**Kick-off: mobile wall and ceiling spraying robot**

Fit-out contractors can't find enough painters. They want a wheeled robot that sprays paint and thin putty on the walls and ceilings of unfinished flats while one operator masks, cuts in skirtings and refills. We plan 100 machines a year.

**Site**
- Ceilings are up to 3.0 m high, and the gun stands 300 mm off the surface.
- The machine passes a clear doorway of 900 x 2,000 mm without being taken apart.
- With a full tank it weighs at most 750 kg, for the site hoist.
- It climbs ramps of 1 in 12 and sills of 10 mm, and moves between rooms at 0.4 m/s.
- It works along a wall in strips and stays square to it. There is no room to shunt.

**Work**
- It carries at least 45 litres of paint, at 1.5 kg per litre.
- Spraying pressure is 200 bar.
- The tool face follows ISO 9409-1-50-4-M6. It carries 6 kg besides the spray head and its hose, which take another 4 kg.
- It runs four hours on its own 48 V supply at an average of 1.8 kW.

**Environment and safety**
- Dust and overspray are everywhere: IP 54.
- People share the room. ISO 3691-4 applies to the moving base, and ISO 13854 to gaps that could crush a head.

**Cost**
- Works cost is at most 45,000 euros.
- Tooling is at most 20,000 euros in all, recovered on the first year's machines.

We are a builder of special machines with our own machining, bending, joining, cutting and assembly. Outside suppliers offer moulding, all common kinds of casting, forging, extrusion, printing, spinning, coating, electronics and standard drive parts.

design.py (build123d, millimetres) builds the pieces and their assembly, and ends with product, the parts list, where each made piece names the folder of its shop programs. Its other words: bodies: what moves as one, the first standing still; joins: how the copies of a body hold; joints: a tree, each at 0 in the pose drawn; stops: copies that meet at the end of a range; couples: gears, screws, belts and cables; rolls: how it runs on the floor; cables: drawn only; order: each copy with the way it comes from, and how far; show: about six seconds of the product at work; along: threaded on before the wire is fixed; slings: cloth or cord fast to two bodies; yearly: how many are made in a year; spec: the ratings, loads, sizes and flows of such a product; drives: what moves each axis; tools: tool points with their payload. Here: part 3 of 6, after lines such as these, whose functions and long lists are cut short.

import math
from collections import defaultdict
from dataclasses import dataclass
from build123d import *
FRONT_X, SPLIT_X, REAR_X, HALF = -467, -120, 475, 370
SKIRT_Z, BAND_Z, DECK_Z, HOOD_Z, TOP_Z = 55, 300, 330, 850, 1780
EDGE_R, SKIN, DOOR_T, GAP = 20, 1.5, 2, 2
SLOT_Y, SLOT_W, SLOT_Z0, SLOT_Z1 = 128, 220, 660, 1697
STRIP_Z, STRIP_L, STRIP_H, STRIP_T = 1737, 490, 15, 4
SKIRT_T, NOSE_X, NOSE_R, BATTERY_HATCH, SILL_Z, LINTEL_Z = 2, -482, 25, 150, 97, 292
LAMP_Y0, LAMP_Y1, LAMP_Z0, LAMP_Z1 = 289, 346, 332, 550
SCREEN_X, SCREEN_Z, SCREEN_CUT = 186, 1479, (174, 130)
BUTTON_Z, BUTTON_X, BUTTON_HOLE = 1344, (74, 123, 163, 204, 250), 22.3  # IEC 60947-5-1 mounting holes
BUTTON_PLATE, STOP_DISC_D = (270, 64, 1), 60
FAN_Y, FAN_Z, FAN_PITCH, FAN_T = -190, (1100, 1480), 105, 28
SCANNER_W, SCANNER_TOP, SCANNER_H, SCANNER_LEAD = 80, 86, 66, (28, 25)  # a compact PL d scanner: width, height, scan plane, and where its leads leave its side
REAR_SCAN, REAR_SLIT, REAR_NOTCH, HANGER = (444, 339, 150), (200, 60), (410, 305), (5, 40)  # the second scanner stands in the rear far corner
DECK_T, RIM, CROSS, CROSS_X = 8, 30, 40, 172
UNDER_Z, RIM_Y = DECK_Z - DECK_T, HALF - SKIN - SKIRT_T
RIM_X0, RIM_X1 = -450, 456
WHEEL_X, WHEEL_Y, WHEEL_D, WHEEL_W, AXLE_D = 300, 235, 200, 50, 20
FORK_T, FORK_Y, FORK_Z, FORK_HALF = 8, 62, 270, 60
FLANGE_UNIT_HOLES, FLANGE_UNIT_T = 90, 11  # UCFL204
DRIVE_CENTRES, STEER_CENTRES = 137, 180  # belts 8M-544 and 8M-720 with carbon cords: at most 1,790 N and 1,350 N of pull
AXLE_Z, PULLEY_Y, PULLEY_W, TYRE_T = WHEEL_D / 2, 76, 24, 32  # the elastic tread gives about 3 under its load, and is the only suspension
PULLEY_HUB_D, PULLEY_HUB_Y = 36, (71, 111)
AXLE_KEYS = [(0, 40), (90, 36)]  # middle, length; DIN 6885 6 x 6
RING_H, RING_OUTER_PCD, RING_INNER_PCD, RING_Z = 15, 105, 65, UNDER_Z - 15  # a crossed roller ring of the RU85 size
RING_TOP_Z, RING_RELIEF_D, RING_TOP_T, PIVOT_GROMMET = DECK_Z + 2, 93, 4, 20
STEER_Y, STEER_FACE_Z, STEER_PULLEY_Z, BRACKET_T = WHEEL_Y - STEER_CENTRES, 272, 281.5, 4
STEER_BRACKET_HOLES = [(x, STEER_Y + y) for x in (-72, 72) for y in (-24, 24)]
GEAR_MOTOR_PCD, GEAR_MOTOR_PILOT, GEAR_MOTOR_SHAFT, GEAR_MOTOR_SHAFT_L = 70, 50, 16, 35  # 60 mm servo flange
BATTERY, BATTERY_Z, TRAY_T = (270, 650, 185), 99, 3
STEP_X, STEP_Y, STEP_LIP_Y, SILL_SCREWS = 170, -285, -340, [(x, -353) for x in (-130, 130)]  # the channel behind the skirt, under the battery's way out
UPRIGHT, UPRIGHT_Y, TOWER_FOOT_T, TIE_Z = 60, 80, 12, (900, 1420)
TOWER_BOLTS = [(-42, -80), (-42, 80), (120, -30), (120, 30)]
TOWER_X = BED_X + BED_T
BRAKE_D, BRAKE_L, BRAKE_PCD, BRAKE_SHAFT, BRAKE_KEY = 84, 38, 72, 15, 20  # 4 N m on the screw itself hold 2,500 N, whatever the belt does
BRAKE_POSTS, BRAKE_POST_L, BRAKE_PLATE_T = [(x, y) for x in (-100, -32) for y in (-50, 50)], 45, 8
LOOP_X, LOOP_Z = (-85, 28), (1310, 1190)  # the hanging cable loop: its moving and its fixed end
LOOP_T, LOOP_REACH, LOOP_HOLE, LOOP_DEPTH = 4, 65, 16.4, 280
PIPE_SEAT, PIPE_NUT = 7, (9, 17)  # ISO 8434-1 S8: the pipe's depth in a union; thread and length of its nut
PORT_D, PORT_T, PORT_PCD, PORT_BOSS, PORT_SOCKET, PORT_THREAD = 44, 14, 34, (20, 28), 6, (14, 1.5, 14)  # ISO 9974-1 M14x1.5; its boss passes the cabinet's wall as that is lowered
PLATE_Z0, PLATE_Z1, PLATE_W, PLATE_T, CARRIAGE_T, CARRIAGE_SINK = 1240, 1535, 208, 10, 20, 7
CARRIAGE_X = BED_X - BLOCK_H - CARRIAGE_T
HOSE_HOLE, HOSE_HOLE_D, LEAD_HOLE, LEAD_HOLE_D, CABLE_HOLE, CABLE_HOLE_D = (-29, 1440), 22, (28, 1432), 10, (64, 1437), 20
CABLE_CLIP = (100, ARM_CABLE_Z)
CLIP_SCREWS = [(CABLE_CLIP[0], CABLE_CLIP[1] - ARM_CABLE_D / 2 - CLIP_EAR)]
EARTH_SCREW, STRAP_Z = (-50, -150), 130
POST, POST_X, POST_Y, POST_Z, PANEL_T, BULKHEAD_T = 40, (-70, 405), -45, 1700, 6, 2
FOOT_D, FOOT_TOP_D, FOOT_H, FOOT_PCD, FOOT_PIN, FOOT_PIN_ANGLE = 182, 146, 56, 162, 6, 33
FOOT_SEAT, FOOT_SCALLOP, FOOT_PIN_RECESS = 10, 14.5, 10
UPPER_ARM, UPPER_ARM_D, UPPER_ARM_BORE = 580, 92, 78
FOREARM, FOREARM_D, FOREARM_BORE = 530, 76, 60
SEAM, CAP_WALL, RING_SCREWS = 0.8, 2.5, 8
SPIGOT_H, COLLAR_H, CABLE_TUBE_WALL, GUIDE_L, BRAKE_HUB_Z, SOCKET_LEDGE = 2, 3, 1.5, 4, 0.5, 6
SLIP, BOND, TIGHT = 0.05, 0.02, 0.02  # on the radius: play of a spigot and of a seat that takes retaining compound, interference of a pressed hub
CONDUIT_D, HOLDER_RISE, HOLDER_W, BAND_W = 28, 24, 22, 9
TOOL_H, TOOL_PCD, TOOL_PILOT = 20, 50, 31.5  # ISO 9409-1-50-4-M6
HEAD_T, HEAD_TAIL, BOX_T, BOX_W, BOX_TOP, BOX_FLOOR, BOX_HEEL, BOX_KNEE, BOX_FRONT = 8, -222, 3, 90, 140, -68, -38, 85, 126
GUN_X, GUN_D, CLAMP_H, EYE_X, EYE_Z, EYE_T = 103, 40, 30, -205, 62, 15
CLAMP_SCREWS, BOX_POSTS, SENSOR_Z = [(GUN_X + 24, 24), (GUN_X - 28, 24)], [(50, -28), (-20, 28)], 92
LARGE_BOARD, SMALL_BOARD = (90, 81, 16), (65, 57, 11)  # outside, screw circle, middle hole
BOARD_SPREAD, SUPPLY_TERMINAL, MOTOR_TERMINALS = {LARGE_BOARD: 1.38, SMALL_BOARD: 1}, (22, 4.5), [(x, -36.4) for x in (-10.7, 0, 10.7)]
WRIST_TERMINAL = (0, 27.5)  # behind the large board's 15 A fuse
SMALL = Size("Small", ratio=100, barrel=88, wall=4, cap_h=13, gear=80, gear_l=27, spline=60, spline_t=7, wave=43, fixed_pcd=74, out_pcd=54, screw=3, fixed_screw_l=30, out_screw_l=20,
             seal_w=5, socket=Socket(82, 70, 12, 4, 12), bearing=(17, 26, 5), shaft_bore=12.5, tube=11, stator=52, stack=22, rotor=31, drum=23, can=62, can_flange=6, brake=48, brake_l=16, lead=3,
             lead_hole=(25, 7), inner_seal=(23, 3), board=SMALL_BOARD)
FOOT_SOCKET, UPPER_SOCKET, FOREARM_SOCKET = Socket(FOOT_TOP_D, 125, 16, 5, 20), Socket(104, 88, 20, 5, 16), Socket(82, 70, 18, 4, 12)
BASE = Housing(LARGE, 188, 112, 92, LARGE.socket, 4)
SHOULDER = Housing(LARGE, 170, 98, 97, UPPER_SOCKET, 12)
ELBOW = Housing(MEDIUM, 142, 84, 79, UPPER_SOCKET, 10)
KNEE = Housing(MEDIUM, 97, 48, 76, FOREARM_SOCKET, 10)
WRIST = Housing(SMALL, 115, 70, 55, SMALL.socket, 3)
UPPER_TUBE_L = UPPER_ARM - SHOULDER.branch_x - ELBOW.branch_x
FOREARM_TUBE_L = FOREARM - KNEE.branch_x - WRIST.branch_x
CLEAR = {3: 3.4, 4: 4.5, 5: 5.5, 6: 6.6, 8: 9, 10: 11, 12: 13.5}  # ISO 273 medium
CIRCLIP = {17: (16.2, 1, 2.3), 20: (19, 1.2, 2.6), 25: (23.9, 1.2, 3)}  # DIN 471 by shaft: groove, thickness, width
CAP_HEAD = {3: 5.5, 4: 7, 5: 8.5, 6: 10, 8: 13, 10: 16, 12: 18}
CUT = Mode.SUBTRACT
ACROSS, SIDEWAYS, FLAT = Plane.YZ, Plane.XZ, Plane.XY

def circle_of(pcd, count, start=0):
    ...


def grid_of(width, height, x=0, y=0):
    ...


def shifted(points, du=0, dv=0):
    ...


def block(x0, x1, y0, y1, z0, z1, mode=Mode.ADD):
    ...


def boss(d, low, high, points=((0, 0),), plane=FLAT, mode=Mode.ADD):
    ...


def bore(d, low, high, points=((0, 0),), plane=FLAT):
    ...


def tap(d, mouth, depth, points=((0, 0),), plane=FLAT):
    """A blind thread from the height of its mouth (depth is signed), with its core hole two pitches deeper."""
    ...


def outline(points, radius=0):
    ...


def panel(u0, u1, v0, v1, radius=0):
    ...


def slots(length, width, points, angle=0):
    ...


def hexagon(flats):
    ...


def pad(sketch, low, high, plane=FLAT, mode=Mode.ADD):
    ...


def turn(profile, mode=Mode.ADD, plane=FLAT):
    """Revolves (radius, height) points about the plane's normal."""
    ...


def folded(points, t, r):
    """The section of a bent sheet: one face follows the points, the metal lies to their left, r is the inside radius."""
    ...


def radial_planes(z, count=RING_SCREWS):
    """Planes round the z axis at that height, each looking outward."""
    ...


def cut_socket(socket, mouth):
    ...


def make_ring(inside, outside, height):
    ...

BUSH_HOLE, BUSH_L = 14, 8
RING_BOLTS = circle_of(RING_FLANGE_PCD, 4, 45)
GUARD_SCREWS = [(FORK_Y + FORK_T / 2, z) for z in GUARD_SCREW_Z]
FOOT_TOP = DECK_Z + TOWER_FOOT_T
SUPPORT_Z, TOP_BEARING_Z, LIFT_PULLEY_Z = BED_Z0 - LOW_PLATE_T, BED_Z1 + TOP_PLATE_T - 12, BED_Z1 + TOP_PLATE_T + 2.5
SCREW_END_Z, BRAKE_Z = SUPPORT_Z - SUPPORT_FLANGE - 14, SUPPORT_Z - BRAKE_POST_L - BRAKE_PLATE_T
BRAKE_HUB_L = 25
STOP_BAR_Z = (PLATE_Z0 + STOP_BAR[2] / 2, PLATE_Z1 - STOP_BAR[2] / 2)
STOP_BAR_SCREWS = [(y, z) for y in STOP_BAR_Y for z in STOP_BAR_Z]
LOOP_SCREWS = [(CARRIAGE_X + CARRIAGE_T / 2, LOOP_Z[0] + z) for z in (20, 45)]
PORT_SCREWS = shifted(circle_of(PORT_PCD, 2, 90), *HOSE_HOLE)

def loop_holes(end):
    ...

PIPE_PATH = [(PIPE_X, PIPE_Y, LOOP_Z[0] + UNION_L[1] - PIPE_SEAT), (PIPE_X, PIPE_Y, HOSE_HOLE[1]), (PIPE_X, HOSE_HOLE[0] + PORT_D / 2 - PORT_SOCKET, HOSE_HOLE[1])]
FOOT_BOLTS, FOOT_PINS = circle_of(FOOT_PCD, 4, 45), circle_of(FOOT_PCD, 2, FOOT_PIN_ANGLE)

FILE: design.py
def make_button(kind):
    """A 22 mm panel control; the panel's face is z = 0."""
    with BuildPart() as part:
        boss(22, -22, 0)
        boss(19, -46, -22)
        if kind == "stop":
            turn([(0, 0), (14, 0), (14, 8), (9, 10), (9, 15), (20, 15), (20, 23), (15, 28), (0, 30)])
        elif kind == "lamp":
            turn([(0, 0), (14.5, 0), (14.5, 4), (12, 5), (11, 14), (7, 17), (0, 18)])
        else:
            turn([(0, 0), (14.5, 0), (14.5, 7), (13, 9), (11, 9), (11, 11), (0, 11)])
        if kind == "key":
            block(-1, 1, -10, 10, 11, 34)
            block(-1, 1, -46, -8, 24, 32)
    return part.part


def make_button_plate():
    w, h, t = BUTTON_PLATE
    with BuildPart() as part:
        pad(panel(-w / 2, w / 2, -h / 2, h / 2, 3), 0, t)
        bore(BUTTON_HOLE, 0, t, [(x - SCREEN_X, 0) for x in BUTTON_X])
    return part.part


def make_antenna():
    with BuildPart() as part:
        turn([(0, -14), (11, -14), (11, 0), (22, 0), (22, 5), (36, 6), (36, 14), (30, 17), (0, 18)])
    return part.part


def make_fan():
    with BuildPart() as part:
        pad(panel(-60, 60, -60, 60, 6), -FAN_T, 0)
        bore(112, -FAN_T, 0)
        boss(44, -26, -2)
        with Locations((0, 0, -14)):
            with PolarLocations(39, 7):
                Box(38, 26, 1.5, rotation=(35, 0, 0))
        bore(4.3, -FAN_T, 0, grid_of(FAN_PITCH, FAN_PITCH))
    return part.part


def make_strip_diffuser():
    with BuildPart() as part:
        block(-STRIP_L / 2, STRIP_L / 2, -STRIP_T, 0, -STRIP_H / 2, STRIP_H / 2)
    return part.part


CORNER_LAMP = [(0, 0), (0, LAMP_Y1 - LAMP_Y0), (-2, LAMP_Y1 - LAMP_Y0), (-13, 0)]


def make_corner_diffuser():
    with BuildPart() as part:
        pad(outline(CORNER_LAMP), (LAMP_Z0 - LAMP_Z1) / 2, (LAMP_Z1 - LAMP_Z0) / 2)
    return part.part


def make_light_bar(length):
    with BuildPart() as part:
        block(-length / 2, length / 2, -9, 9, -7, 0)
        block(6 - length / 2, length / 2 - 6, -5, 5, -3, 0, CUT)
    return part.part


# Arm castings, tubes and caps

BRANCH = Rot(0, 90, 0)


def branch_mouth(housing):
    return Pos(housing.branch_x, 0, housing.branch_z) * BRANCH


def housing_skin(housing, beyond=0):
    """Barrel and branch, blended; beyond lengthens all three ends."""
    s, socket = housing.size, housing.socket
    with BuildPart() as part:
        boss(s.barrel, -20, housing.length + 20)
        boss(socket.outer, 0, housing.branch_x + 20, [(0, housing.branch_z)], ACROSS)
        fillet([e for e in part.edges() if e.geom_type not in (GeomType.LINE, GeomType.CIRCLE)], housing.blend)
        block(-s.barrel, housing.branch_x + beyond, -s.barrel, s.barrel, (0 if housing is KNEE else SEAM) - beyond, housing.length + beyond, Mode.INTERSECT)
    return part.part


def branch_window(housing, floor):
    """The way from the barrel into the branch, which stays above the floor that carries the gear"""
    r, z = housing.socket.d / 2 - SOCKET_LEDGE, housing.branch_z
    high = min(z - floor - 1, r)
    with BuildSketch() as sketch:
        if housing is BASE:  # its wide branch is cored out round toward the cap, for an even wall
            with Locations((0, z)):
                Circle(r)
            add(panel(-r, r, z - r, z), mode=CUT)
        add(panel(-r, r, z - high, z + high, high - 0.5) if high < r - 2 else slots(2 * high + 0.5, 2 * high, [(0, z)]))
    return sketch.sketch


def housing_room(housing, beyond=0):
    """What the core leaves open: the barrel's inside, less the cap's bosses, and the way into the branch."""
    s = housing.size
    r = s.barrel / 2 - s.wall
    neck, floor = (s.socket.d / 2 - 5, s.socket.depth + 4) if housing is KNEE else (s.can / 2 + 2, s.seat_z + 2.5 * s.screw)
    with BuildPart() as part:
        turn([(0, -beyond), (neck, -beyond), (neck, floor), (r, floor), (r, housing.length + beyond), (0, housing.length + beyond)])
        for angle in s.cap_angles:
            pad(Rot(0, 0, angle) * slots(28, 8, [(s.cap_pcd / 2 + 10, 0)]), housing.length - 13, housing.length + beyond, mode=CUT)
        pad(branch_window(housing, floor), 0, housing.branch_x + beyond, ACROSS)
    return part.part


def make_housing(housing):
    s = housing.size
    with BuildPart() as part:
        add(housing_skin(housing))
        add(housing_room(housing, 1), mode=CUT)
        cut_socket(housing.socket, branch_mouth(housing))
        if housing is KNEE:
            cut_socket(s.socket, Rot(180, 0, 0))
        else:
            turn([(0, SEAM), (s.gear / 2 + 0.5, SEAM), (s.gear / 2, SEAM + 0.5), (s.gear / 2, s.seat_z), (0, s.seat_z)], CUT)
            bore(s.screw, s.seat_z, s.seat_z + 2.5 * s.screw, circle_of(s.fixed_pcd, RING_SCREWS, 22.5))
        tap(3, housing.length, -7, s.cap_screws)
    return part.part


def cap_dome(r, height, corner):
    with BuildSketch(Plane.XZ) as sketch:
        with BuildLine():
            Polyline((0, height), (0, 0), (r, 0), (r, height - 3))
            TangentArc((0, height), (r, height - 3), tangent=(1, 0))
        make_face()
        fillet(sketch.vertices().sort_by_distance((r, height - 3))[0], corner)
    return sketch.sketch


def o_ring_d(size):
    return size.barrel - 4


CAP_SEAT = 5  # the screws lie inside the O-ring, so each has a sealing washer


def make_cap(size):
    r, screws = size.barrel / 2, size.cap_screws
    with BuildPart() as part:
        revolve(cap_dome(r, size.cap_h, 8), Axis.Z)
        revolve(cap_dome(r - size.wall, size.cap_h - CAP_WALL, 5), Axis.Z, mode=CUT)
        boss(8.6, 0, size.cap_h - 3.5, screws)
        turn([(o_ring_d(size) / 2 + u, v) for u, v in ((-1, 0), (1, 0), (1, 1.15), (-1, 1.15))], CUT)
        bore(CLEAR[3], 0, size.cap_h, screws)
        bore(6.4, CAP_SEAT, size.cap_h, screws)
    return part.part


def make_o_ring(size):
    with BuildPart() as part:
        Torus(o_ring_d(size) / 2, 0.75)
    return part.part


def make_arm_tube(d, inside, length, near, far):
    """A tube whose shoulders lie at z = 0 and length, with a spigot for the socket at each end."""
    a, b, r = 0.5 - near.depth, length + far.depth - 0.5, near.d / 2 - SLIP
    with BuildPart() as part:
        turn([(inside / 2, a), (r - 0.5, a), (r, a + 0.5), (r, 0), (d / 2, 0), (d / 2, length), (r, length), (r, b - 0.5), (r - 0.5, b), (inside / 2, b)])
        for plane in radial_planes(-near.depth / 2) + radial_planes(length + far.depth / 2):
            bore(near.screw, inside / 2 - 1, d / 2, plane=plane)
    return part.part


def make_upper_tube():
    return make_arm_tube(UPPER_ARM_D, UPPER_ARM_BORE, UPPER_TUBE_L, SHOULDER.socket, ELBOW.socket)


def make_forearm_tube():
    return make_arm_tube(FOREARM_D, FOREARM_BORE, FOREARM_TUBE_L, KNEE.socket, WRIST.socket)


FOOT_BORE, FOOT_SLOT, FOOT_INLET_Z, FOOT_INLET_X, FOOT_INLET_D = 112, 9, 20, 76, 28
ARM_PLUG = (32, 32)  # where the cable leaves: from the foot's spot face, and beside the socket's axis


def make_arm_foot():
    with BuildPart() as part:
        turn([(FOOT_BORE / 2, 0), (FOOT_D / 2, 0), (FOOT_D / 2, 4), (FOOT_TOP_D / 2, FOOT_H - 15), (FOOT_TOP_D / 2, FOOT_H), (FOOT_BORE / 2, FOOT_H)])
        cut_socket(FOOT_SOCKET, Pos(0, 0, FOOT_H))
        bore(CLEAR[8], 0, FOOT_SEAT, FOOT_BOLTS)
        bore(FOOT_SCALLOP, FOOT_SEAT, FOOT_H, FOOT_BOLTS)
        bore(FOOT_PIN_RECESS, FOOT_SEAT, FOOT_H, FOOT_PINS)
        bore(FOOT_PIN, 0, FOOT_SEAT, FOOT_PINS[1:])
        pad(slots(FOOT_SLOT, FOOT_PIN, FOOT_PINS[:1], FOOT_PIN_ANGLE), 0, FOOT_SEAT, mode=CUT)
        bore(20, 0, FOOT_D, [(0, FOOT_INLET_Z)], ACROSS)
        bore(FOOT_INLET_D, FOOT_INLET_X, FOOT_D, [(0, FOOT_INLET_Z)], ACROSS)
    return part.part


def make_arm_socket():
    with BuildPart() as part:
        boss(20, -12, 0)
        boss(25, 0, 10)
        boss(23, 10, 20)
        bore(12, -12, -2)
    return part.part


def make_arm_plug():
    """A right-angle plug over the socket; its cable leaves along +y."""
    with BuildPart() as part:
        boss(26, 11, 24)
        boss(24, 24, ARM_PLUG[0] + 11)
        boss(18, -ARM_PLUG[1], 0, [(0, ARM_PLUG[0])], SIDEWAYS)
        bore(23, 11, 20)
    return part.part


def make_tool_flange():
    r = SMALL.socket.outer / 2
    with BuildPart() as part:
        turn([(BUSH_HOLE / 2, 0), (r, 0), (r, 14), (31.5, 17), (31.5, TOOL_H), (TOOL_PILOT / 2 + 0.5, TOOL_H), (TOOL_PILOT / 2, TOOL_H - 0.5), (TOOL_PILOT / 2, TOOL_H - 4), (BUSH_HOLE / 2, TOOL_H - 4)])
        cut_socket(SMALL.socket, Rot(180, 0, 0))
        bore(6, 0, TOOL_H, circle_of(TOOL_PCD, 4, 45) + circle_of(TOOL_PCD, 1))
    return part.part


# The joint module, in the housing's coordinates


def make_output_flange(s):
    """Its collar centres it on the circular spline, and its pocket holds the seal of the rotor shaft."""
    r, end, recess, top = s.socket.d / 2 - SLIP, -s.socket.depth, s.out_pcd / 2 - 2 * s.screw - 2, s.spline_z + COLLAR_H
    collar, pocket, seat = s.spline / 2 + 0.01, s.inner_seal[0] / 2, s.tube_end / 2 + BOND
    with BuildPart() as part:
        turn([(seat, s.web_z), (recess, s.web_z), (recess, end), (r - 0.8, end), (r, end + 0.8), (r, top), (collar + 0.4, top), (collar, top - 0.4), (collar, s.spline_z),
              (pocket + 0.4, s.spline_z), (pocket, s.spline_z - 0.4), (pocket, s.pocket_z), (seat, s.pocket_z)])
        bore(CLEAR[s.screw], end, s.spline_z, circle_of(s.out_pcd, RING_SCREWS))
        bore(CAP_HEAD[s.screw] + 1, end, s.head_z, circle_of(s.out_pcd, RING_SCREWS))
        for plane in (radial_planes(end / 2)[k] for k in s.socket.used):
            tap(s.socket.screw, s.socket.d / 2, -2 * s.socket.screw - 1 + (s is SMALL), plane=plane)
    return part.part


def make_cable_tube(s):
    """Both ends are turned: one to a shoulder in the output flange, the other for the encoder ring and the guide bush."""
    a, r, end, ring_z, top = s.tube / 2 - CABLE_TUBE_WALL, s.tube / 2, s.tube_end / 2, s.encoder_z + 3.5, s.reader_z + GUIDE_L
    with BuildPart() as part:
        turn([(a, s.web_z), (end - 0.3, s.web_z), (end, s.web_z + 0.3), (end, s.pocket_z), (r, s.pocket_z), (r, ring_z), (end, ring_z), (end, top - 0.3), (end - 0.3, top), (a, top)])
    return part.part


def make_inner_seal(s):
    a, b, low = s.bearing[0] / 2 - 0.15, s.inner_seal[0] / 2 + 0.1, s.pocket_z
    with BuildPart() as part:
        turn([(a + 0.6, low), (b, low), (b, s.spline_z), (b - 0.8, s.spline_z), (b - 0.8, low + 1), (a + 1.3, low + 1), (a + 0.8, s.spline_z - 0.4), (a, s.spline_z - 1)])
    return part.part


def make_guide_bush(s):
    return make_ring(s.tube_end + 0.04, s.tube_end + 2 + 2 * TIGHT, GUIDE_L)


# The gear's teeth and the wave generator's thin ball race are left off, and each ring has eight of its holes
def make_circular_spline(s):
    with BuildPart() as part:
        boss(s.spline, s.spline_z, s.race_z)
        bore(s.wave + 1.6, s.spline_z, s.race_z)
        bore(s.spigot + 0.02, s.race_z - SPIGOT_H - 0.2, s.race_z)
        bore(CLEAR[s.screw], s.spline_z, s.race_z, circle_of(s.out_pcd, RING_SCREWS))
    return part.part

def make_flexspline(s):
    r, rim = s.wave / 2 + 0.1, s.spline / 2 + 0.2
    with BuildPart() as part:
        turn([(r, s.spline_z + 1.5), (r + 0.6, s.spline_z + 1.5), (r + 0.6, s.can_z - 1.2), (rim, s.can_z - 1.2), (rim, s.can_z - 3), (s.gear / 2 - 0.02, s.can_z - 3), (s.gear / 2 - 0.02, s.can_z),
              (rim, s.can_z), (rim, s.can_z - 0.6), (r, s.can_z - 0.6)])
        bore(CLEAR[s.screw], s.race_z, s.can_z, circle_of(s.fixed_pcd, RING_SCREWS, 22.5))
    return part.part


def make_wave_generator(s):
    r, (low, high) = s.bearing[0] / 2 - TIGHT, s.hub_z
    with BuildPart() as part:
        turn([(r, low), (s.wave / 2, low), (s.wave / 2, s.race_z), (r + 4, s.race_z), (r + 4, high), (r, high)])
    return part.part


def make_gear_spacer(s):
    """The wave generator is pressed home against it, which sets its depth in the flexspline; a circlip keeps it there."""
    return make_ring(s.bearing[0] + 2 * SLIP, s.collar, s.bearing_z - s.hub_z[1])


def make_brake_spacer(s):
    """The brake's hub is pressed home against it, which centres the disc in its gap."""
    return make_ring(s.bearing[0] + 2 * SLIP, s.collar, s.brake_z + BRAKE_HUB_Z - s.plate_z - s.bearing[2])


def make_circlip(d):
    groove, t, width = CIRCLIP[d]
    eyes = [(groove / 2 + 2.3, y) for y in (-2.8, 2.8)]
    with BuildPart() as part:
        boss(groove + 2 * width - 1, 0, t, [(-0.5, 0)])
        boss(4.4, 0, t, eyes)
        bore(groove, 0, t)
        bore(2, 0, t, eyes)
        block(0, d, -0.8, 0.8, 0, t, CUT)
    return part.part


def race(s, clear):
    """The line between the rings of the crossed roller bearing, from its front to its back."""
    r, middle, v = s.spline / 2 + clear, (s.race_z + s.can_z) / 2 - 1, s.screw + 0.5
    return [(r, middle - v), (r + v, middle), (r, middle + v)]


def make_output_inner(s):
    """Its ground spigot centres the circular spline."""
    r, a, b, low = s.wave / 2 + 2, s.wave / 2 + 1.2, s.spigot / 2, s.race_z - SPIGOT_H
    with BuildPart() as part:
        turn([(a, low), (b - 0.4, low), (b, low + 0.4), (b, s.race_z), (s.spline / 2, s.race_z), *race(s, 0), (s.spline / 2, s.can_z - 3), (r, s.can_z - 3), (r, s.race_z + 2), (a, s.race_z + 2)])
        bore(s.screw, s.race_z, s.race_z + 12, circle_of(s.out_pcd, RING_SCREWS))
    return part.part


def make_output_outer(s):
    r = s.spline / 2 + 0.2
    with BuildPart() as part:
        turn([(s.gear / 2 - 0.02, s.race_z + 1), (r, s.race_z + 1), *race(s, 0.2), (r, s.can_z - 3), (s.gear / 2 - 0.02, s.can_z - 3)])
        bore(CLEAR[s.screw], s.race_z, s.can_z, circle_of(s.fixed_pcd, RING_SCREWS, 22.5))
    return part.part


def make_lip_seal(s):
    a, b = s.socket.d / 2 - SLIP - 0.3, s.gear / 2 + 0.1
    with BuildPart() as part:
        turn([(b, 1), (b, s.spline_z), (b - 1.2, s.spline_z), (b - 1.2, 2.2), (a + 1.8, 2.2), (a + 1.2, s.spline_z - 1), (a, s.spline_z - 1.5), (a + 0.8, 1)])
    return part.part


LEAD_ANGLE = 256  # the motor's leads leave through the rear plate, and lie beside the brake while the module goes into its housing


def make_motor_housing(s):
    seat, lip, r = s.bearing[1] / 2 + BOND, s.bearing[1] / 2 - 2, s.stator / 2 + BOND
    with BuildPart() as part:
        turn([(lip, s.can_z), (s.gear / 2 - SLIP, s.can_z), (s.gear / 2 - SLIP, s.seat_z - 0.5), (s.gear / 2 - SLIP - 0.5, s.seat_z), (s.can / 2, s.seat_z), (s.can / 2, s.plate_z), (r + 0.4, s.plate_z), (r, s.plate_z - 0.4),
              (r, s.stator_z), (r - 3, s.stator_z), (r - 3, s.wall_z), (seat + 0.4, s.wall_z), (seat, s.wall_z - 0.4), (seat, s.bearing_z), (lip, s.bearing_z)])
        bore(CLEAR[s.screw], s.can_z, s.seat_z, circle_of(s.fixed_pcd, RING_SCREWS, 22.5))
        tap(3, s.plate_z, -7, circle_of(s.can_pcd, 3, 60))
    return part.part


def make_stator(s):
    a, b, turns = s.rotor / 2 + 0.5, s.stator / 2, s.stack / 8
    z0, z1 = s.stator_z, s.stator_z + s.stack
    with BuildPart() as part:
        turn([(a + 1, z0), (b, z0), (b, z1), (a + 1, z1), (a + 1, z1 - turns), (a, z1 - turns), (a, z0 + turns), (a + 1, z0 + turns)])
    return part.part


def make_rotor(s):
    with BuildPart() as part:
        boss(s.rotor, s.stator_z + 2, s.stator_z + s.stack - 2)
        bore(s.drum + 0.04, s.stator_z, s.stator_z + s.stack)
    return part.part


def make_rotor_shaft(s):
    r, collar, drum, a, b = s.bearing[0] / 2, s.collar / 2, s.drum / 2, s.pocket_z + 0.5, s.encoder_z + 3
    groove, low, high = s.groove
    with BuildPart() as part:
        turn([(s.shaft_bore / 2, a), (r - 0.5, a), (r, a + 0.5), (r, s.wall_z), (collar, s.wall_z), (collar, s.stator_z), (drum + 1.5, s.stator_z), (drum + 1.5, s.stator_z + 2), (drum, s.stator_z + 2),
              (drum, s.plate_z - 3.5), (drum - 0.5, s.plate_z - 3), (collar, s.plate_z - 3), (collar, s.plate_z), (r, s.plate_z), (r, b - 0.5), (r - 0.5, b), (s.shaft_bore / 2, b)])
        turn([(groove / 2, low), (r, low), (r, high), (groove / 2, high)], CUT)
    return part.part


def make_rear_plate(s):
    seat, lip, pilot = s.bearing[1] / 2 + BOND, s.bearing[1] / 2 - 2, s.stator / 2 + BOND - SLIP
    with BuildPart() as part:
        turn([(seat + 0.4, s.plate_z - 1.5), (pilot - 0.4, s.plate_z - 1.5), (pilot, s.plate_z - 1.1), (pilot, s.plate_z), (s.can / 2 + 1, s.plate_z), (s.can / 2 + 1, s.brake_z), (lip, s.brake_z), (lip, s.brake_z - 1.3),
              (seat, s.brake_z - 1.3), (seat, s.plate_z - 1.1)])
        bore(CLEAR[3], s.plate_z, s.brake_z, circle_of(s.can_pcd, 3, 60))
        bore(3, s.plate_z - 1.5, s.brake_z, circle_of(s.brake_pcd, 3) + circle_of(s.board[1], 3, 90))
        bore(s.lead_hole[1], s.plate_z - 1.5, s.brake_z, circle_of(2 * s.lead_hole[0], 1, LEAD_ANGLE))
    return part.part


def make_brake(s):
    hub, disc = s.bearing[0] / 2 + 3.5, s.brake_pcd / 2 - 2.5
    with BuildPart() as part:
        turn([(hub, 0), (s.brake / 2, 0), (s.brake / 2, s.brake_l), (hub, s.brake_l), (hub, 5.1), (disc, 5.1), (disc, 1.9), (hub, 1.9)])
        bore(CLEAR[3], 0, s.brake_l, circle_of(s.brake_pcd, 3))
        bore(6, s.brake_l - 3, s.brake_l, circle_of(s.brake_pcd, 3))
    return part.part


def make_brake_disc(s):
    r, disc = s.bearing[0] / 2 - TIGHT, s.brake_pcd / 2 - 3
    with BuildPart() as part:
        turn([(r, BRAKE_HUB_Z), (r + 3, BRAKE_HUB_Z), (r + 3, 2), (disc, 2), (disc, 5), (r + 3, 5), (r + 3, 13), (r, 13)])
    return part.part


def make_motor_ring(s):
    return make_ring(s.bearing[0] + 0.04, s.bearing[0] + 16, 3)


def make_output_ring(s):
    return make_ring(s.tube_end + 2 * BOND, s.bearing[0] + 4, 2)


def make_read_head(s):
    d, pcd, _ = s.board
    with BuildPart() as part:
        boss(d - 2, 0, 1.6)
        block(s.bearing[0] / 2 + 3, s.bearing[0] / 2 + 8, -4, 4, -2.8, 0)
        block(-s.bearing[0] / 2 - 2, -s.tube / 2 - 1, -4, 4, -0.6, 0)
        boss(s.tube_end + 6, 0, GUIDE_L)
        bore(s.tube_end + 2, 0, GUIDE_L)
        bore(3.2, 0, 1.6, circle_of(pcd, 3, 90))
    return part.part


def make_driver_board(board):
    (d, pcd, hole), (x, y) = board, (v * BOARD_SPREAD[board] for v in SUPPLY_TERMINAL)
    with BuildPart() as part:
        boss(d, 0, 1.6)
        bore(hole, 0, 1.6)
        bore(3.2, 0, 1.6, circle_of(pcd, 3, 90))
        bore(4.3, 0, 1.6, [(x, y)] + [WRIST_TERMINAL] * (board is LARGE_BOARD))  # for the tips of the terminals' screws
        bore(3.2, 0, 1.6, [(-x, y)] + MOTOR_TERMINALS * (board is LARGE_BOARD))
    return part.part


# Conduit holders; the tube's axis is z and the conduit lies toward +x


def saddle_sector(r, half):
    with BuildSketch() as sketch:
        Circle(r)
        Polygon((0, 0), (2 * r, -2 * r * math.tan(math.radians(half))), (2 * r, 2 * r * math.tan(math.radians(half))), align=None, mode=Mode.INTERSECT)
    return sketch.sketch


def make_holder(tube):
    r, x = tube / 2, tube / 2 + HOLDER_RISE
    with BuildPart() as part:
        pad(saddle_sector(r + 3, 26), -HOLDER_W / 2 - BAND_W - 1, HOLDER_W / 2 + BAND_W + 1)
        pad(outline([(r - 8, -17), (x - 12, -31), (x + 12, -31), (x + 21, -16), (x + 21, 16), (x + 12, 31), (x - 12, 31), (r - 8, 17)], 4), -HOLDER_W / 2, HOLDER_W / 2)
        bore(tube, -HOLDER_W * 2, HOLDER_W * 2)
        bore(CONDUIT_D + 2, -HOLDER_W, HOLDER_W, [(x, 0)])
    return part.part


def make_holder_band(tube):
    r = tube / 2
    with BuildPart() as part:
        boss(tube + 1.6, -BAND_W / 2, BAND_W / 2)
        pad(saddle_sector(r + 3.8, 27.5), -BAND_W / 2, BAND_W / 2)
        block(-r - 4, -r, -9, 9, -BAND_W / 2, BAND_W / 2)
        bore(tube, -BAND_W, BAND_W)
        pad(saddle_sector(r + 3, 26.5), -BAND_W, BAND_W, mode=CUT)
    return part.part


# Spray head

BOX_BACK = HEAD_T + BOX_T
BOX_HALF = BOX_W / 2 - SKIN - 0.3
EYE_SCREWS = [(EYE_X, -10), (EYE_X, 10)]
SENSOR_SCREWS, SENSOR_LEAD_Z = [(-12, SENSOR_Z), (12, SENSOR_Z)], SENSOR_Z - 14


def make_head_plate():
    with BuildPart() as part:
        pad(outline([(HEAD_TAIL, -20), (-70, -20), (-30, -40), (40, -40), (40, 40), (-30, 40), (-70, 20), (HEAD_TAIL, 20)], 6), 0, HEAD_T)
        bore(CLEAR[6], 0, HEAD_T, circle_of(TOOL_PCD, 4, 45))
        bore(TOOL_PILOT - 2 * SLIP + 2 * BOND, 0, HEAD_T)
        bore(6, 0, HEAD_T, circle_of(TOOL_PCD, 1))
        bore(CLEAR[5], 0, HEAD_T, EYE_SCREWS)
        bore(9, 0, HEAD_T, BOX_POSTS[1:])
    return part.part


def make_pilot_ring():
    """It is bonded into the head plate, and ends 0.5 over the floor of the tool flange's recess."""
    r = TOOL_PILOT / 2 - SLIP
    with BuildPart() as part:
        turn([(11, -3.5), (r - 0.5, -3.5), (r, -3), (r, 5.5), (r - 0.5, 6), (11, 6)])
    return part.part


def box_section():
    return [(BOX_FLOOR, BOX_FRONT - 5), (BOX_FLOOR, BOX_KNEE), (BOX_HEEL, HEAD_T), (BOX_TOP, HEAD_T), (BOX_TOP, BOX_FRONT - 5)]


BOX_SLOPE = Vector(BOX_HEEL - BOX_FLOOR, 0, HEAD_T - BOX_KNEE).normalized()
INLET = Plane(Vector(BOX_FLOOR, 0, BOX_KNEE) + BOX_SLOPE * ((EYE_Z - 6 - BOX_KNEE) / BOX_SLOPE.Z), BOX_SLOPE, Vector(0, 1, 0).cross(BOX_SLOPE))
INLET_D = 36


def make_head_box():
    with BuildPart() as part:
        pad(folded(box_section(), BOX_T, BOX_T + 1), -BOX_HALF, BOX_HALF, SIDEWAYS)
        bore(CLEAR[6], HEAD_T, BOX_BACK, circle_of(TOOL_PCD, 4, 45))
        bore(BUSH_HOLE, HEAD_T, BOX_BACK)
        bore(CLEAR[5], HEAD_T, BOX_BACK, CLAMP_SCREWS)
        bore(CLEAR[4], HEAD_T, BOX_BACK, BOX_POSTS)
        bore(CLEAR[4], BOX_TOP - BOX_T, BOX_TOP, SENSOR_SCREWS, ACROSS)
        bore(7, BOX_TOP - BOX_T, BOX_TOP, [(0, SENSOR_LEAD_Z)], ACROSS)
        bore(INLET_D, -5, 5, plane=INLET)
    return part.part


def make_head_cheek():
    with BuildPart() as part:
        pad(outline([(BOX_FLOOR, BOX_FRONT - SKIN), (BOX_FLOOR, BOX_KNEE), (BOX_HEEL, HEAD_T + 0.5), (BOX_TOP, HEAD_T + 0.5), (BOX_TOP, BOX_FRONT - SKIN)]), -BOX_W / 2, SKIN - BOX_W / 2, SIDEWAYS)
    return part.part


def make_head_cover():
    y = BOX_W / 2
    with BuildPart() as part:
        pad(folded([(y, BOX_FRONT), (-y, BOX_FRONT), (-y, HEAD_T + 0.5)], SKIN, 2), BOX_FLOOR, BOX_TOP, ACROSS)
        pad(outline([(BOX_FLOOR, BOX_KNEE), (BOX_FLOOR, HEAD_T), (BOX_HEEL, HEAD_T)]), -y, y, SIDEWAYS, CUT)
        bore(30, BOX_FRONT - SKIN, BOX_FRONT, [(GUN_X, 0)])
        bore(CLEAR[4], BOX_FRONT - SKIN, BOX_FRONT, BOX_POSTS)
    return part.part


def make_box_post():
    length = BOX_FRONT - SKIN - BOX_BACK
    with BuildPart() as part:
        boss(10, 0, length)
        tap(4, 0, 12)
        tap(4, length, -12)
    return part.part


def make_gun_clamp():
    with BuildPart() as part:
        block(-42, 31, -27, 31, 0, CLAMP_H)
        bore(GUN_D, 0, CLAMP_H)
        block(-42, 0, -1, 1, 0, CLAMP_H, CUT)
        bore(5, 0, CLAMP_H, shifted(CLAMP_SCREWS, -GUN_X))
        bore(CLEAR[5], 0, 27, [(-36, CLAMP_H / 2)], SIDEWAYS)
        tap(5, -1, -12, [(-36, CLAMP_H / 2)], SIDEWAYS)
    return part.part


GUN_NOSE = BOX_FRONT + 14 - BOX_BACK


def make_gun():
    with BuildPart() as part:
        turn([(0, 0), (GUN_D / 2, 0), (GUN_D / 2, 88), (14, 92), (14, GUN_NOSE - 14), (11.1, GUN_NOSE - 14), (11.1, GUN_NOSE), (0, GUN_NOSE)])
        boss(14, -36, 0, [(0, 70)], ACROSS)
        bore(5, -36, 0, [(0, 70)], ACROSS)
        bore(5, 67, GUN_NOSE)
    return part.part


def make_tip_guard():
    """A reversible tip in its guard, with the 7/8-14 nut."""
    with BuildPart() as part:
        pad(hexagon(28), -11, 4)
        boss(24, 4, 20)
        for way in (-1, 1):
            pad(outline([(way * 8, 14), (way * 12, 14), (way * 22, 36), (way * 18, 36)]), -9, 9, SIDEWAYS)
        boss(11, -26, 16, [(0, 11)], SIDEWAYS)
        block(-12, 12, 24, 30, 9, 13)
        bore(22.2, -11, 0)
        bore(1, 0, 20)  # the tip's 0.48 orifice is a slit in carbide
    return part.part


def make_range_sensor():
    with BuildPart() as part:
        pad(panel(0, 24, -26, 26, 6), -20, 20, SIDEWAYS)
        bore(16, 24, 26, [(12, 0)])
        bore(4, 0, 11, shifted(SENSOR_SCREWS, 0, -SENSOR_Z), ACROSS)
    return part.part


def make_conduit_eye():
    with BuildPart() as part:
        pad(outline([(-18, HEAD_T), (18, HEAD_T), (18, EYE_Z - 26), (25, EYE_Z - 14), (25, EYE_Z + 14), (14, EYE_Z + 25), (-14, EYE_Z + 25), (-25, EYE_Z + 14), (-25, EYE_Z - 14), (-18, EYE_Z - 26)]),
            -EYE_T / 2, EYE_T / 2, ACROSS)
        bore(32.5, -EYE_T, EYE_T, [(0, EYE_Z)], ACROSS)
        tap(5, HEAD_T, 12, shifted(EYE_SCREWS, -EYE_X))
    return part.part


def make_conduit_elbow():
    """An M32 elbow gland; its thread points to -z and its mouth along +x."""
    with BuildPart() as part:
        boss(32, -EYE_T - 10, 0)
        pad(hexagon(38), 0, 8)
        boss(36, 8, 44)
        with Locations((0, 0, 44)):
            Sphere(19)
        boss(36, 0, 34, [(0, 44)], ACROSS)
        bore(29, -EYE_T - 10, 44)
        bore(29, 0, 34, [(0, 44)], ACROSS)
    return part.part


# Where each copy lies, what it moves with, and the step at which it goes in

places, bodies = defaultdict(list), defaultdict(list, chassis=[])
joins, joints, couples, drives, stops, order = [], [], [], [], [], []
benches = [order]
UP, DOWN, AHEAD, BEHIND, NEAR, FAR = (0, 0, 1), (0, 0, -1), (-1, 0, 0), (1, 0, 0), (0, -1, 0), (0, 1, 0)
HERE, FLIP, FACING = Location(), Rot(180, 0, 0), {"x": Rot(0, 90, 0), "-x": Rot(0, -90, 0), "y": Rot(-90, 0, 0), "-y": Rot(90, 0, 0)}


def point(frame, at=(0, 0, 0)):
    return [round(v, 3) for v in (frame * Pos(*at)).position]


def heading(frame, way=UP):
    return [round(v, 6) + 0 for v in (frame * Pos(*way)).position - frame.position]


def at_points(points, height=0, plane=FLAT, frame=HERE, turned=HERE):
    return [frame * plane.location * Pos(u, v, height) * turned for u, v in points]


def copy_of(piece, frame, body="chassis"):
    places[piece].append(frame)
    bodies[body].append(f"{piece}-{len(places[piece])}")
    return bodies[body][-1]


def put(piece, frame, way=UP, travel=60, body="chassis", join=None, to=()):
    """Places one copy, which comes from that way of its own frame, and joins it to those named."""
    name = copy_of(piece, frame, body)
    benches[-1].append({"put": [name], "from": heading(frame, way), "travel": travel})
    joins.extend([name, other, join] for other in ([to] if isinstance(to, str) else to))
    return name


def put_along(piece, frame, path, body="chassis"):
    """The path is a row of straight moves, from the copy's place outward."""
    benches[-1].append({"put": [copy_of(piece, frame, body)], "path": path})


def put_pair(fixed, moving, frame, way, travel, fixed_body, moving_body, moving_frame=None):
    """The two parts of a bought unit."""
    names = [copy_of(fixed, frame, fixed_body), copy_of(moving, moving_frame or frame, moving_body)]
    benches[-1].append({"put": names, "from": heading(frame, way), "travel": travel})
    return names


def put_wound(piece, frame, body="chassis", how="wound"):
    # Belts are laid on slack and then tensioned, band clips opened and closed round their tube, and tape is stuck on
    benches[-1].append({"put": [name := copy_of(piece, frame, body)], "in_place": how})
    return name


def fasten(piece, frames, body="chassis", clear=5):
    """Screws (with medium thread lock), washers and nuts, each along its own axis; those that are parallel go in one step."""
    length, steps = float(piece.rpartition("x")[2]) if "x" in piece.split()[-1] else 15, defaultdict(list)
    for frame in frames:
        steps[tuple(heading(frame))].append(copy_of(piece, frame, body))
    benches[-1].extend({"put": names, "from": list(way), "travel": length + clear} for way, names in steps.items())


def fasten_on_washers(piece, d, frames, body="chassis"):
    fasten(f"Washer M{d}", frames, body, 0)
    fasten(piece, [frame * Pos(0, 0, {5: 1, 6: 1.6}[d]) for frame in frames], body)


class aside:
    """What is put inside this block is built on a bench, and then goes in as one."""

    def __init__(self, name, way=UP, travel=100, path=None):
        self.name, self.way_in = name, {"path": path} if path else {"from": list(way), "travel": travel}

    def __enter__(self):
        benches.append([])

    def __exit__(self, *_):
        order.append({"group": self.name, "steps": benches.pop()})
        benches[-1].append({"put": ["@" + self.name], **self.way_in})


def hinge(name, on, moves, frame, way=UP, **more):
    joints.append({"name": name, "type": "hinge", "on": on, "moves": moves, "at": point(frame), "axis": heading(frame, way), **more})


REAR_SCANNER = Pos(*REAR_SCAN[:2], REAR_SCAN[2] - SCANNER_H) * Rot(0, 0, 225)


def lay_chassis():
    deck, z = put("Deck", HERE), UNDER_Z - RIM / 2
    for side in (-1, 1):
        put("Side rim", Plane((RIM_X0, side * (RIM_Y - RIM / 2), z), (0, 1, 0), (1, 0, 0)).location, (0, -1, 0), join="weld", to=deck)
    for x, way in ((FRONT_X + SKIN + RIM / 2, -1), (REAR_X - SKIN - SKIRT_T - RIM / 2, 1)):
        put("End rim", Plane((x, way * (RIM_Y - RIM), z), (way, 0, 0), (0, -way, 0)).location, (0, -1, 0), join="weld", to=[deck, "Side rim-1", "Side rim-2"])
    cross = [put("Cross tube", Pos(x, RIM_Y - RIM, UNDER_Z - CROSS / 2) * FACING["-y"], (0, -1, 0), join="weld", to=[deck, "Side rim-1", "Side rim-2"]) for x in (-CROSS_X, CROSS_X)]
    tray = put("Battery tray", HERE, DOWN, 100, join="weld", to=cross)
    with aside("battery sill", DOWN, 60):
        sill = put("Battery sill", HERE, join="weld", to=tray)
        for frame in at_points(SILL_SCREWS, SKIRT_Z + SKIRT_T + TRAY_T):
            put("Clinch nut M5", frame, UP, 10, join="press", to=sill)
    for x in POST_X:
        put("Post", Pos(x, POST_Y + POST / 2, DECK_Z), join="weld", to=deck)
    put("Scanner hanger", REAR_SCANNER, DOWN, join="weld", to=deck)
    # Both earth points are masked when the chassis is coated
    earth_at, strap_at = Pos(*EARTH_SCREW, DECK_Z), Pos(CROSS_X - CROSS / 2, 0, STRAP_Z)
    put("Weld stud M5x12", strap_at * FACING["x"], UP, 20, join="weld", to=tray)
    put("Earth lug", earth_at, UP, 20)
    fasten("Button screw M5x10", [earth_at * Pos(0, 0, 2)])
    put("Earth strap", strap_at * Pos(1, 0, 0), BEHIND, 20)
    fasten("Nut M5", [strap_at * Pos(4, 0, 0) * FACING["x"]])


def lay_wheel_module(corner, x, y):
    f = Pos(x, y, 0) * Rot(0, 0, 0 if y > 0 else 180)
    fork, wheel, shaft = f"{corner} fork", f"{corner} wheel", f"{corner} drive shaft"
    axle_at, motor_at = f * Pos(0, 0, AXLE_Z) * FACING["y"], f * Pos(0, FORK_Y, AXLE_Z + DRIVE_CENTRES) * FACING["y"]
    hub_key, pulley_key = ((f"Key 6x6x{length}", axle_at * Pos(AXLE_D / 2 - 3.5, 0, middle) * FACING["x"]) for middle, length in AXLE_KEYS)
    with aside(f"{corner} module", DOWN, 320):
        top = put("Fork top", f * Pos(0, 0, FORK_Z), body=fork)
        put("Drive cheek", f * Pos(0, FORK_Y + FORK_T, 0) * FACING["-y"], (0, -1, 0), body=fork, join="weld", to=top)
        put("Idle cheek", f * Pos(0, -FORK_Y, 0) * FACING["-y"], (0, -1, 0), body=fork, join="weld", to=top)
        motor = put_pair("Wheel gear motor", "Wheel motor shaft", motor_at, DOWN, 200, fork, shaft)
        fasten_on_washers("Cap screw M5x18", 5, at_points(circle_of(GEAR_MOTOR_PCD, 4, 45), FORK_T, frame=motor_at), fork)
        with aside(f"{corner} axle", DOWN, 160):
            axle = put("Axle", axle_at, body=wheel)
            put(*hub_key, UP, 10, wheel, "press", axle)  # keyways P9 and bearing journals k5 are drawn at their nominal size
            with aside(f"{corner} tyre", heading(axle_at), 140):
                hub = put("Wheel hub", axle_at, body=wheel)
                tyre = put("Tyre", axle_at, body=wheel, join="glue", to=hub)  # the tread is cast onto its hub
            for side in (HERE, FLIP):
                unit = axle_at * side * Pos(0, 0, FORK_Y) * FLIP
                _, insert = put_pair("Flange unit", "Flange unit insert", unit, DOWN, 90, fork, wheel)
                joins.append([insert, axle, "press"])  # a push fit that the insert's two set screws lock
        for side in (HERE, FLIP):
            nuts = [copy_of("Nut M10", frame, fork) for frame in at_points(circle_of(FLANGE_UNIT_HOLES, 2), FORK_Y - FLANGE_UNIT_T, frame=axle_at * side, turned=FLIP)]
            benches[-1].append({"put": nuts, "from": list(DOWN), "travel": 130})
            fasten("Countersunk screw M10x35", at_points(circle_of(FLANGE_UNIT_HOLES, 2), FORK_Y + FORK_T, frame=axle_at * side), fork)
        put("Spacer ring", axle_at * Pos(0, 0, FORK_Y), body=wheel)
        put(*pulley_key, UP, 10, wheel, "press", axle)
        large = put("Wheel pulley", axle_at * Pos(0, 0, PULLEY_Y), body=wheel)
        put("End washer", axle_at * Pos(0, 0, PULLEY_HUB_Y[1]), UP, 10, wheel)
        fasten("Button screw M8x16", [axle_at * Pos(0, 0, PULLEY_HUB_Y[1] + 2)], wheel)
        small = put("Drive pulley", motor_at * Pos(0, 0, PULLEY_Y - FORK_Y), body=shaft, join="glue", to=motor[1])  # the key drives, retaining compound keeps it on
        belt = put_wound("Drive belt", motor_at * Pos(0, 0, PULLEY_Y + PULLEY_W / 2 - FORK_Y) * Rot(0, 0, 90), fork)
        with aside(f"{corner} guard", heading(axle_at), 70):
            guard = put("Belt guard", f, body=fork)
            put("Guard side", f, FAR, 20, fork, "weld", guard)
        for side, turned in ((1, HERE), (-1, FLIP)):
            fasten("Button screw M4x8", at_points(GUARD_SCREWS, side * (FORK_HALF + SKIN), ACROSS, f, turned), fork)
        ring_pulley = put("Steering pulley", f, body=fork)  # sold bored and drilled to order, as the ball screw is with its ends
        put_pair("Slewing ring outer", "Slewing ring inner", f * Pos(0, 0, RING_Z), UP, 30, "chassis", fork)
        fasten("Cap screw M5x50", at_points(circle_of(RING_INNER_PCD, RING_SCREWS), UNDER_Z, frame=f), fork)
        with aside(f"{corner} ring housing", UP, 25):
            put("Ring housing", f)
            put("Pivot grommet", f * Pos(0, 0, RING_TOP_Z), UP, 10)
        fasten("Cap screw M5x20", at_points(circle_of(RING_OUTER_PCD, RING_SCREWS), RING_TOP_Z, frame=f))
    fasten("Button screw M8x20", at_points(RING_BOLTS, DECK_Z, frame=f))
    hinge(f"{corner} steer", "chassis", fork, f * Pos(0, 0, RING_Z + RING_H / 2), range=[-135, 135])
    hinge(wheel, fork, wheel, Pos(x, y, AXLE_Z), FAR)
    hinge(shaft, fork, shaft, Pos(*point(motor_at)), FAR)
    couples.append({"follows": shaft, "drive": wheel, "between": [small, large], "belt": belt})
    # The servo's 1.27 N m (3.8 at peak) pass its 25:1 gearbox and the 2:1 belt: at 90 % that is 57 N m (170) at the wheel
    drives.append({"joint": wheel, "by": motor, "rated": 35, "peak": 100, "speed": 290, "brake": True})
    lay_steering(corner, Pos(x, 0, 0) * Rot(0, 0, 0 if y > 0 else 180), ring_pulley)
    return [wheel, tyre]


def lay_steering(corner, frame, ring_pulley):
    f, shaft = frame * Pos(0, STEER_Y, STEER_FACE_Z) * Rot(0, 0, 90), f"{corner} steer shaft"
    with aside(f"{corner} steering", DOWN, 240):
        put("Steering bracket", frame)
        motor = put_pair("Steering gear motor", "Steering motor shaft", f, DOWN, 60, "chassis", shaft)
        fasten("Cap screw M5x14", at_points(circle_of(GEAR_MOTOR_PCD, 4, 45), BRACKET_T, frame=f))
        pinion = put("Steering pinion", f * Pos(0, 0, STEER_PULLEY_Z - STEER_FACE_Z), body=shaft, join="glue", to=motor[1])
    fasten_on_washers("Cap screw M6x12", 6, at_points(STEER_BRACKET_HOLES, UNDER_Z - BRACKET_T, frame=frame, turned=FLIP))
    belt = put_wound("Steering belt", f * Pos(0, 0, STEER_PULLEY_Z + PULLEY_W / 2 - STEER_FACE_Z))
    hinge(shaft, "chassis", shaft, f)
    couples.append({"follows": shaft, "drive": f"{corner} steer", "between": [pinion, ring_pulley], "belt": belt})
    drives.append({"joint": f"{corner} steer", "by": motor, "rated": 40, "peak": 110, "speed": 90, "brake": False})


LIFT = Pos(0, SLOT_Y, 0)


def lay_tower():
    with aside("tower", UP, 60):
        foot, x = put("Tower foot", LIFT), TOWER_X + UPRIGHT / 2
        uprights = [put(name, LIFT * Pos(x, side * UPRIGHT_Y, FOOT_TOP), join="weld", to=foot) for name, side in (("Left upright", -1), ("Right upright", 1))]
        for z in TIE_Z:
            put("Tower tie", LIFT * Pos(x, UPRIGHT_Y - UPRIGHT / 2, z) * FACING["-y"], BEHIND, 80, join="weld", to=uprights)
        for side, upright in zip((-1, 1), uprights):
            put("Tower rib", LIFT * Pos(TOWER_X + UPRIGHT, side * UPRIGHT_Y, FOOT_TOP), BEHIND, 30, join="weld", to=[foot, upright])
        put("Loop anchor", LIFT * Pos(0, 0, LOOP_Z[1]), FAR, 30, join="weld", to=uprights[1])
    fasten("Cap screw M12x40", at_points(TOWER_BOLTS, FOOT_TOP, frame=LIFT))
    fasten("Nut M12", at_points(TOWER_BOLTS, UNDER_Z, frame=LIFT, turned=FLIP), clear=60)


def lay_loop_fittings(end, z, body):
    """Two glands for the cables and a union for the paint, from below through the plate whose top is at z."""
    for frame, piece in zip(at_points(loop_holes(end), z, frame=LIFT), ("Loop gland", "Loop gland", "Bulkhead union")):
        put(piece, frame * Pos(0, 0, -LOOP_T) * FLIP, UP, 30, body)
        put(f"{piece} nut", frame, UP, 25, body)


PORT_AT = LIFT * Pos(CARRIAGE_X + CARRIAGE_T, *HOSE_HOLE) * FACING["-x"]
PORT_FACE = PORT_AT * Pos(0, 0, PORT_BOSS[1])


def lay_carriage_plate():
    back = CARRIAGE_X + CARRIAGE_T
    put("Carriage", LIFT, body="carriage")
    bars = [put("Stop bar", LIFT * Pos(back, 0, z), BEHIND, 20, "carriage") for z in STOP_BAR_Z]
    fasten("Cap screw M6x25", at_points(STOP_BAR_SCREWS, CARRIAGE_X + CARRIAGE_SINK, ACROSS, LIFT, FLIP), "carriage", 12)
    with aside("paint pipe", BEHIND, 50):
        port = put("Hose port", PORT_AT, body="carriage")
        pipe = put("Paint pipe", LIFT, FAR, 20, "carriage", "weld", port)
        put("Pipe nut", LIFT * Pos(PIPE_PATH[0]) * Pos(0, 0, PIPE_SEAT), DOWN, 22, "carriage", "crimp", pipe)
    fasten("Cap screw M5x25", at_points(PORT_SCREWS, back + PORT_T, ACROSS, LIFT), "carriage")
    with aside("loop bracket", DOWN, 140):
        put("Loop bracket", LIFT, body="carriage")
        lay_loop_fittings(0, LOOP_Z[0] + LOOP_T, "carriage")
    fasten("Cap screw M5x14", at_points(LOOP_SCREWS, -SLOT_W / 2 - LOOP_T, SIDEWAYS, LIFT, FLIP), "carriage")
    put("Cable clip", LIFT * Pos(back, *CABLE_CLIP), BEHIND, 15, "carriage")
    fasten("Button screw M5x8", at_points(CLIP_SCREWS, back + 1, ACROSS, LIFT), "carriage")
    return bars


def lay_screw_brake(spindle, screw):
    for frame in at_points(BRAKE_POSTS, SUPPORT_Z, frame=LIFT, turned=FLIP):
        put("Brake post", frame, UP, 20)
    put("Brake plate", LIFT * Pos(0, 0, BRAKE_Z), DOWN, 50)
    fasten("Cap screw M6x18", at_points(BRAKE_POSTS, BRAKE_Z, frame=LIFT, turned=FLIP))
    put("Key 5x5x20", spindle * Pos(BRAKE_SHAFT / 2 - 3, 0, BRAKE_Z - BRAKE_HUB_L / 2) * FACING["x"], UP, 10, "lift screw", "press", screw)
    _, disc = put_pair("Screw brake", "Screw brake disc", spindle * Pos(0, 0, BRAKE_Z), DOWN, 40, "chassis", "lift screw")
    joins.append([disc, screw, "glue"])
    fasten("Cap screw M4x40", at_points(circle_of(BRAKE_PCD, 3, 60), BRAKE_Z - BRAKE_L + 5, frame=spindle, turned=FLIP))
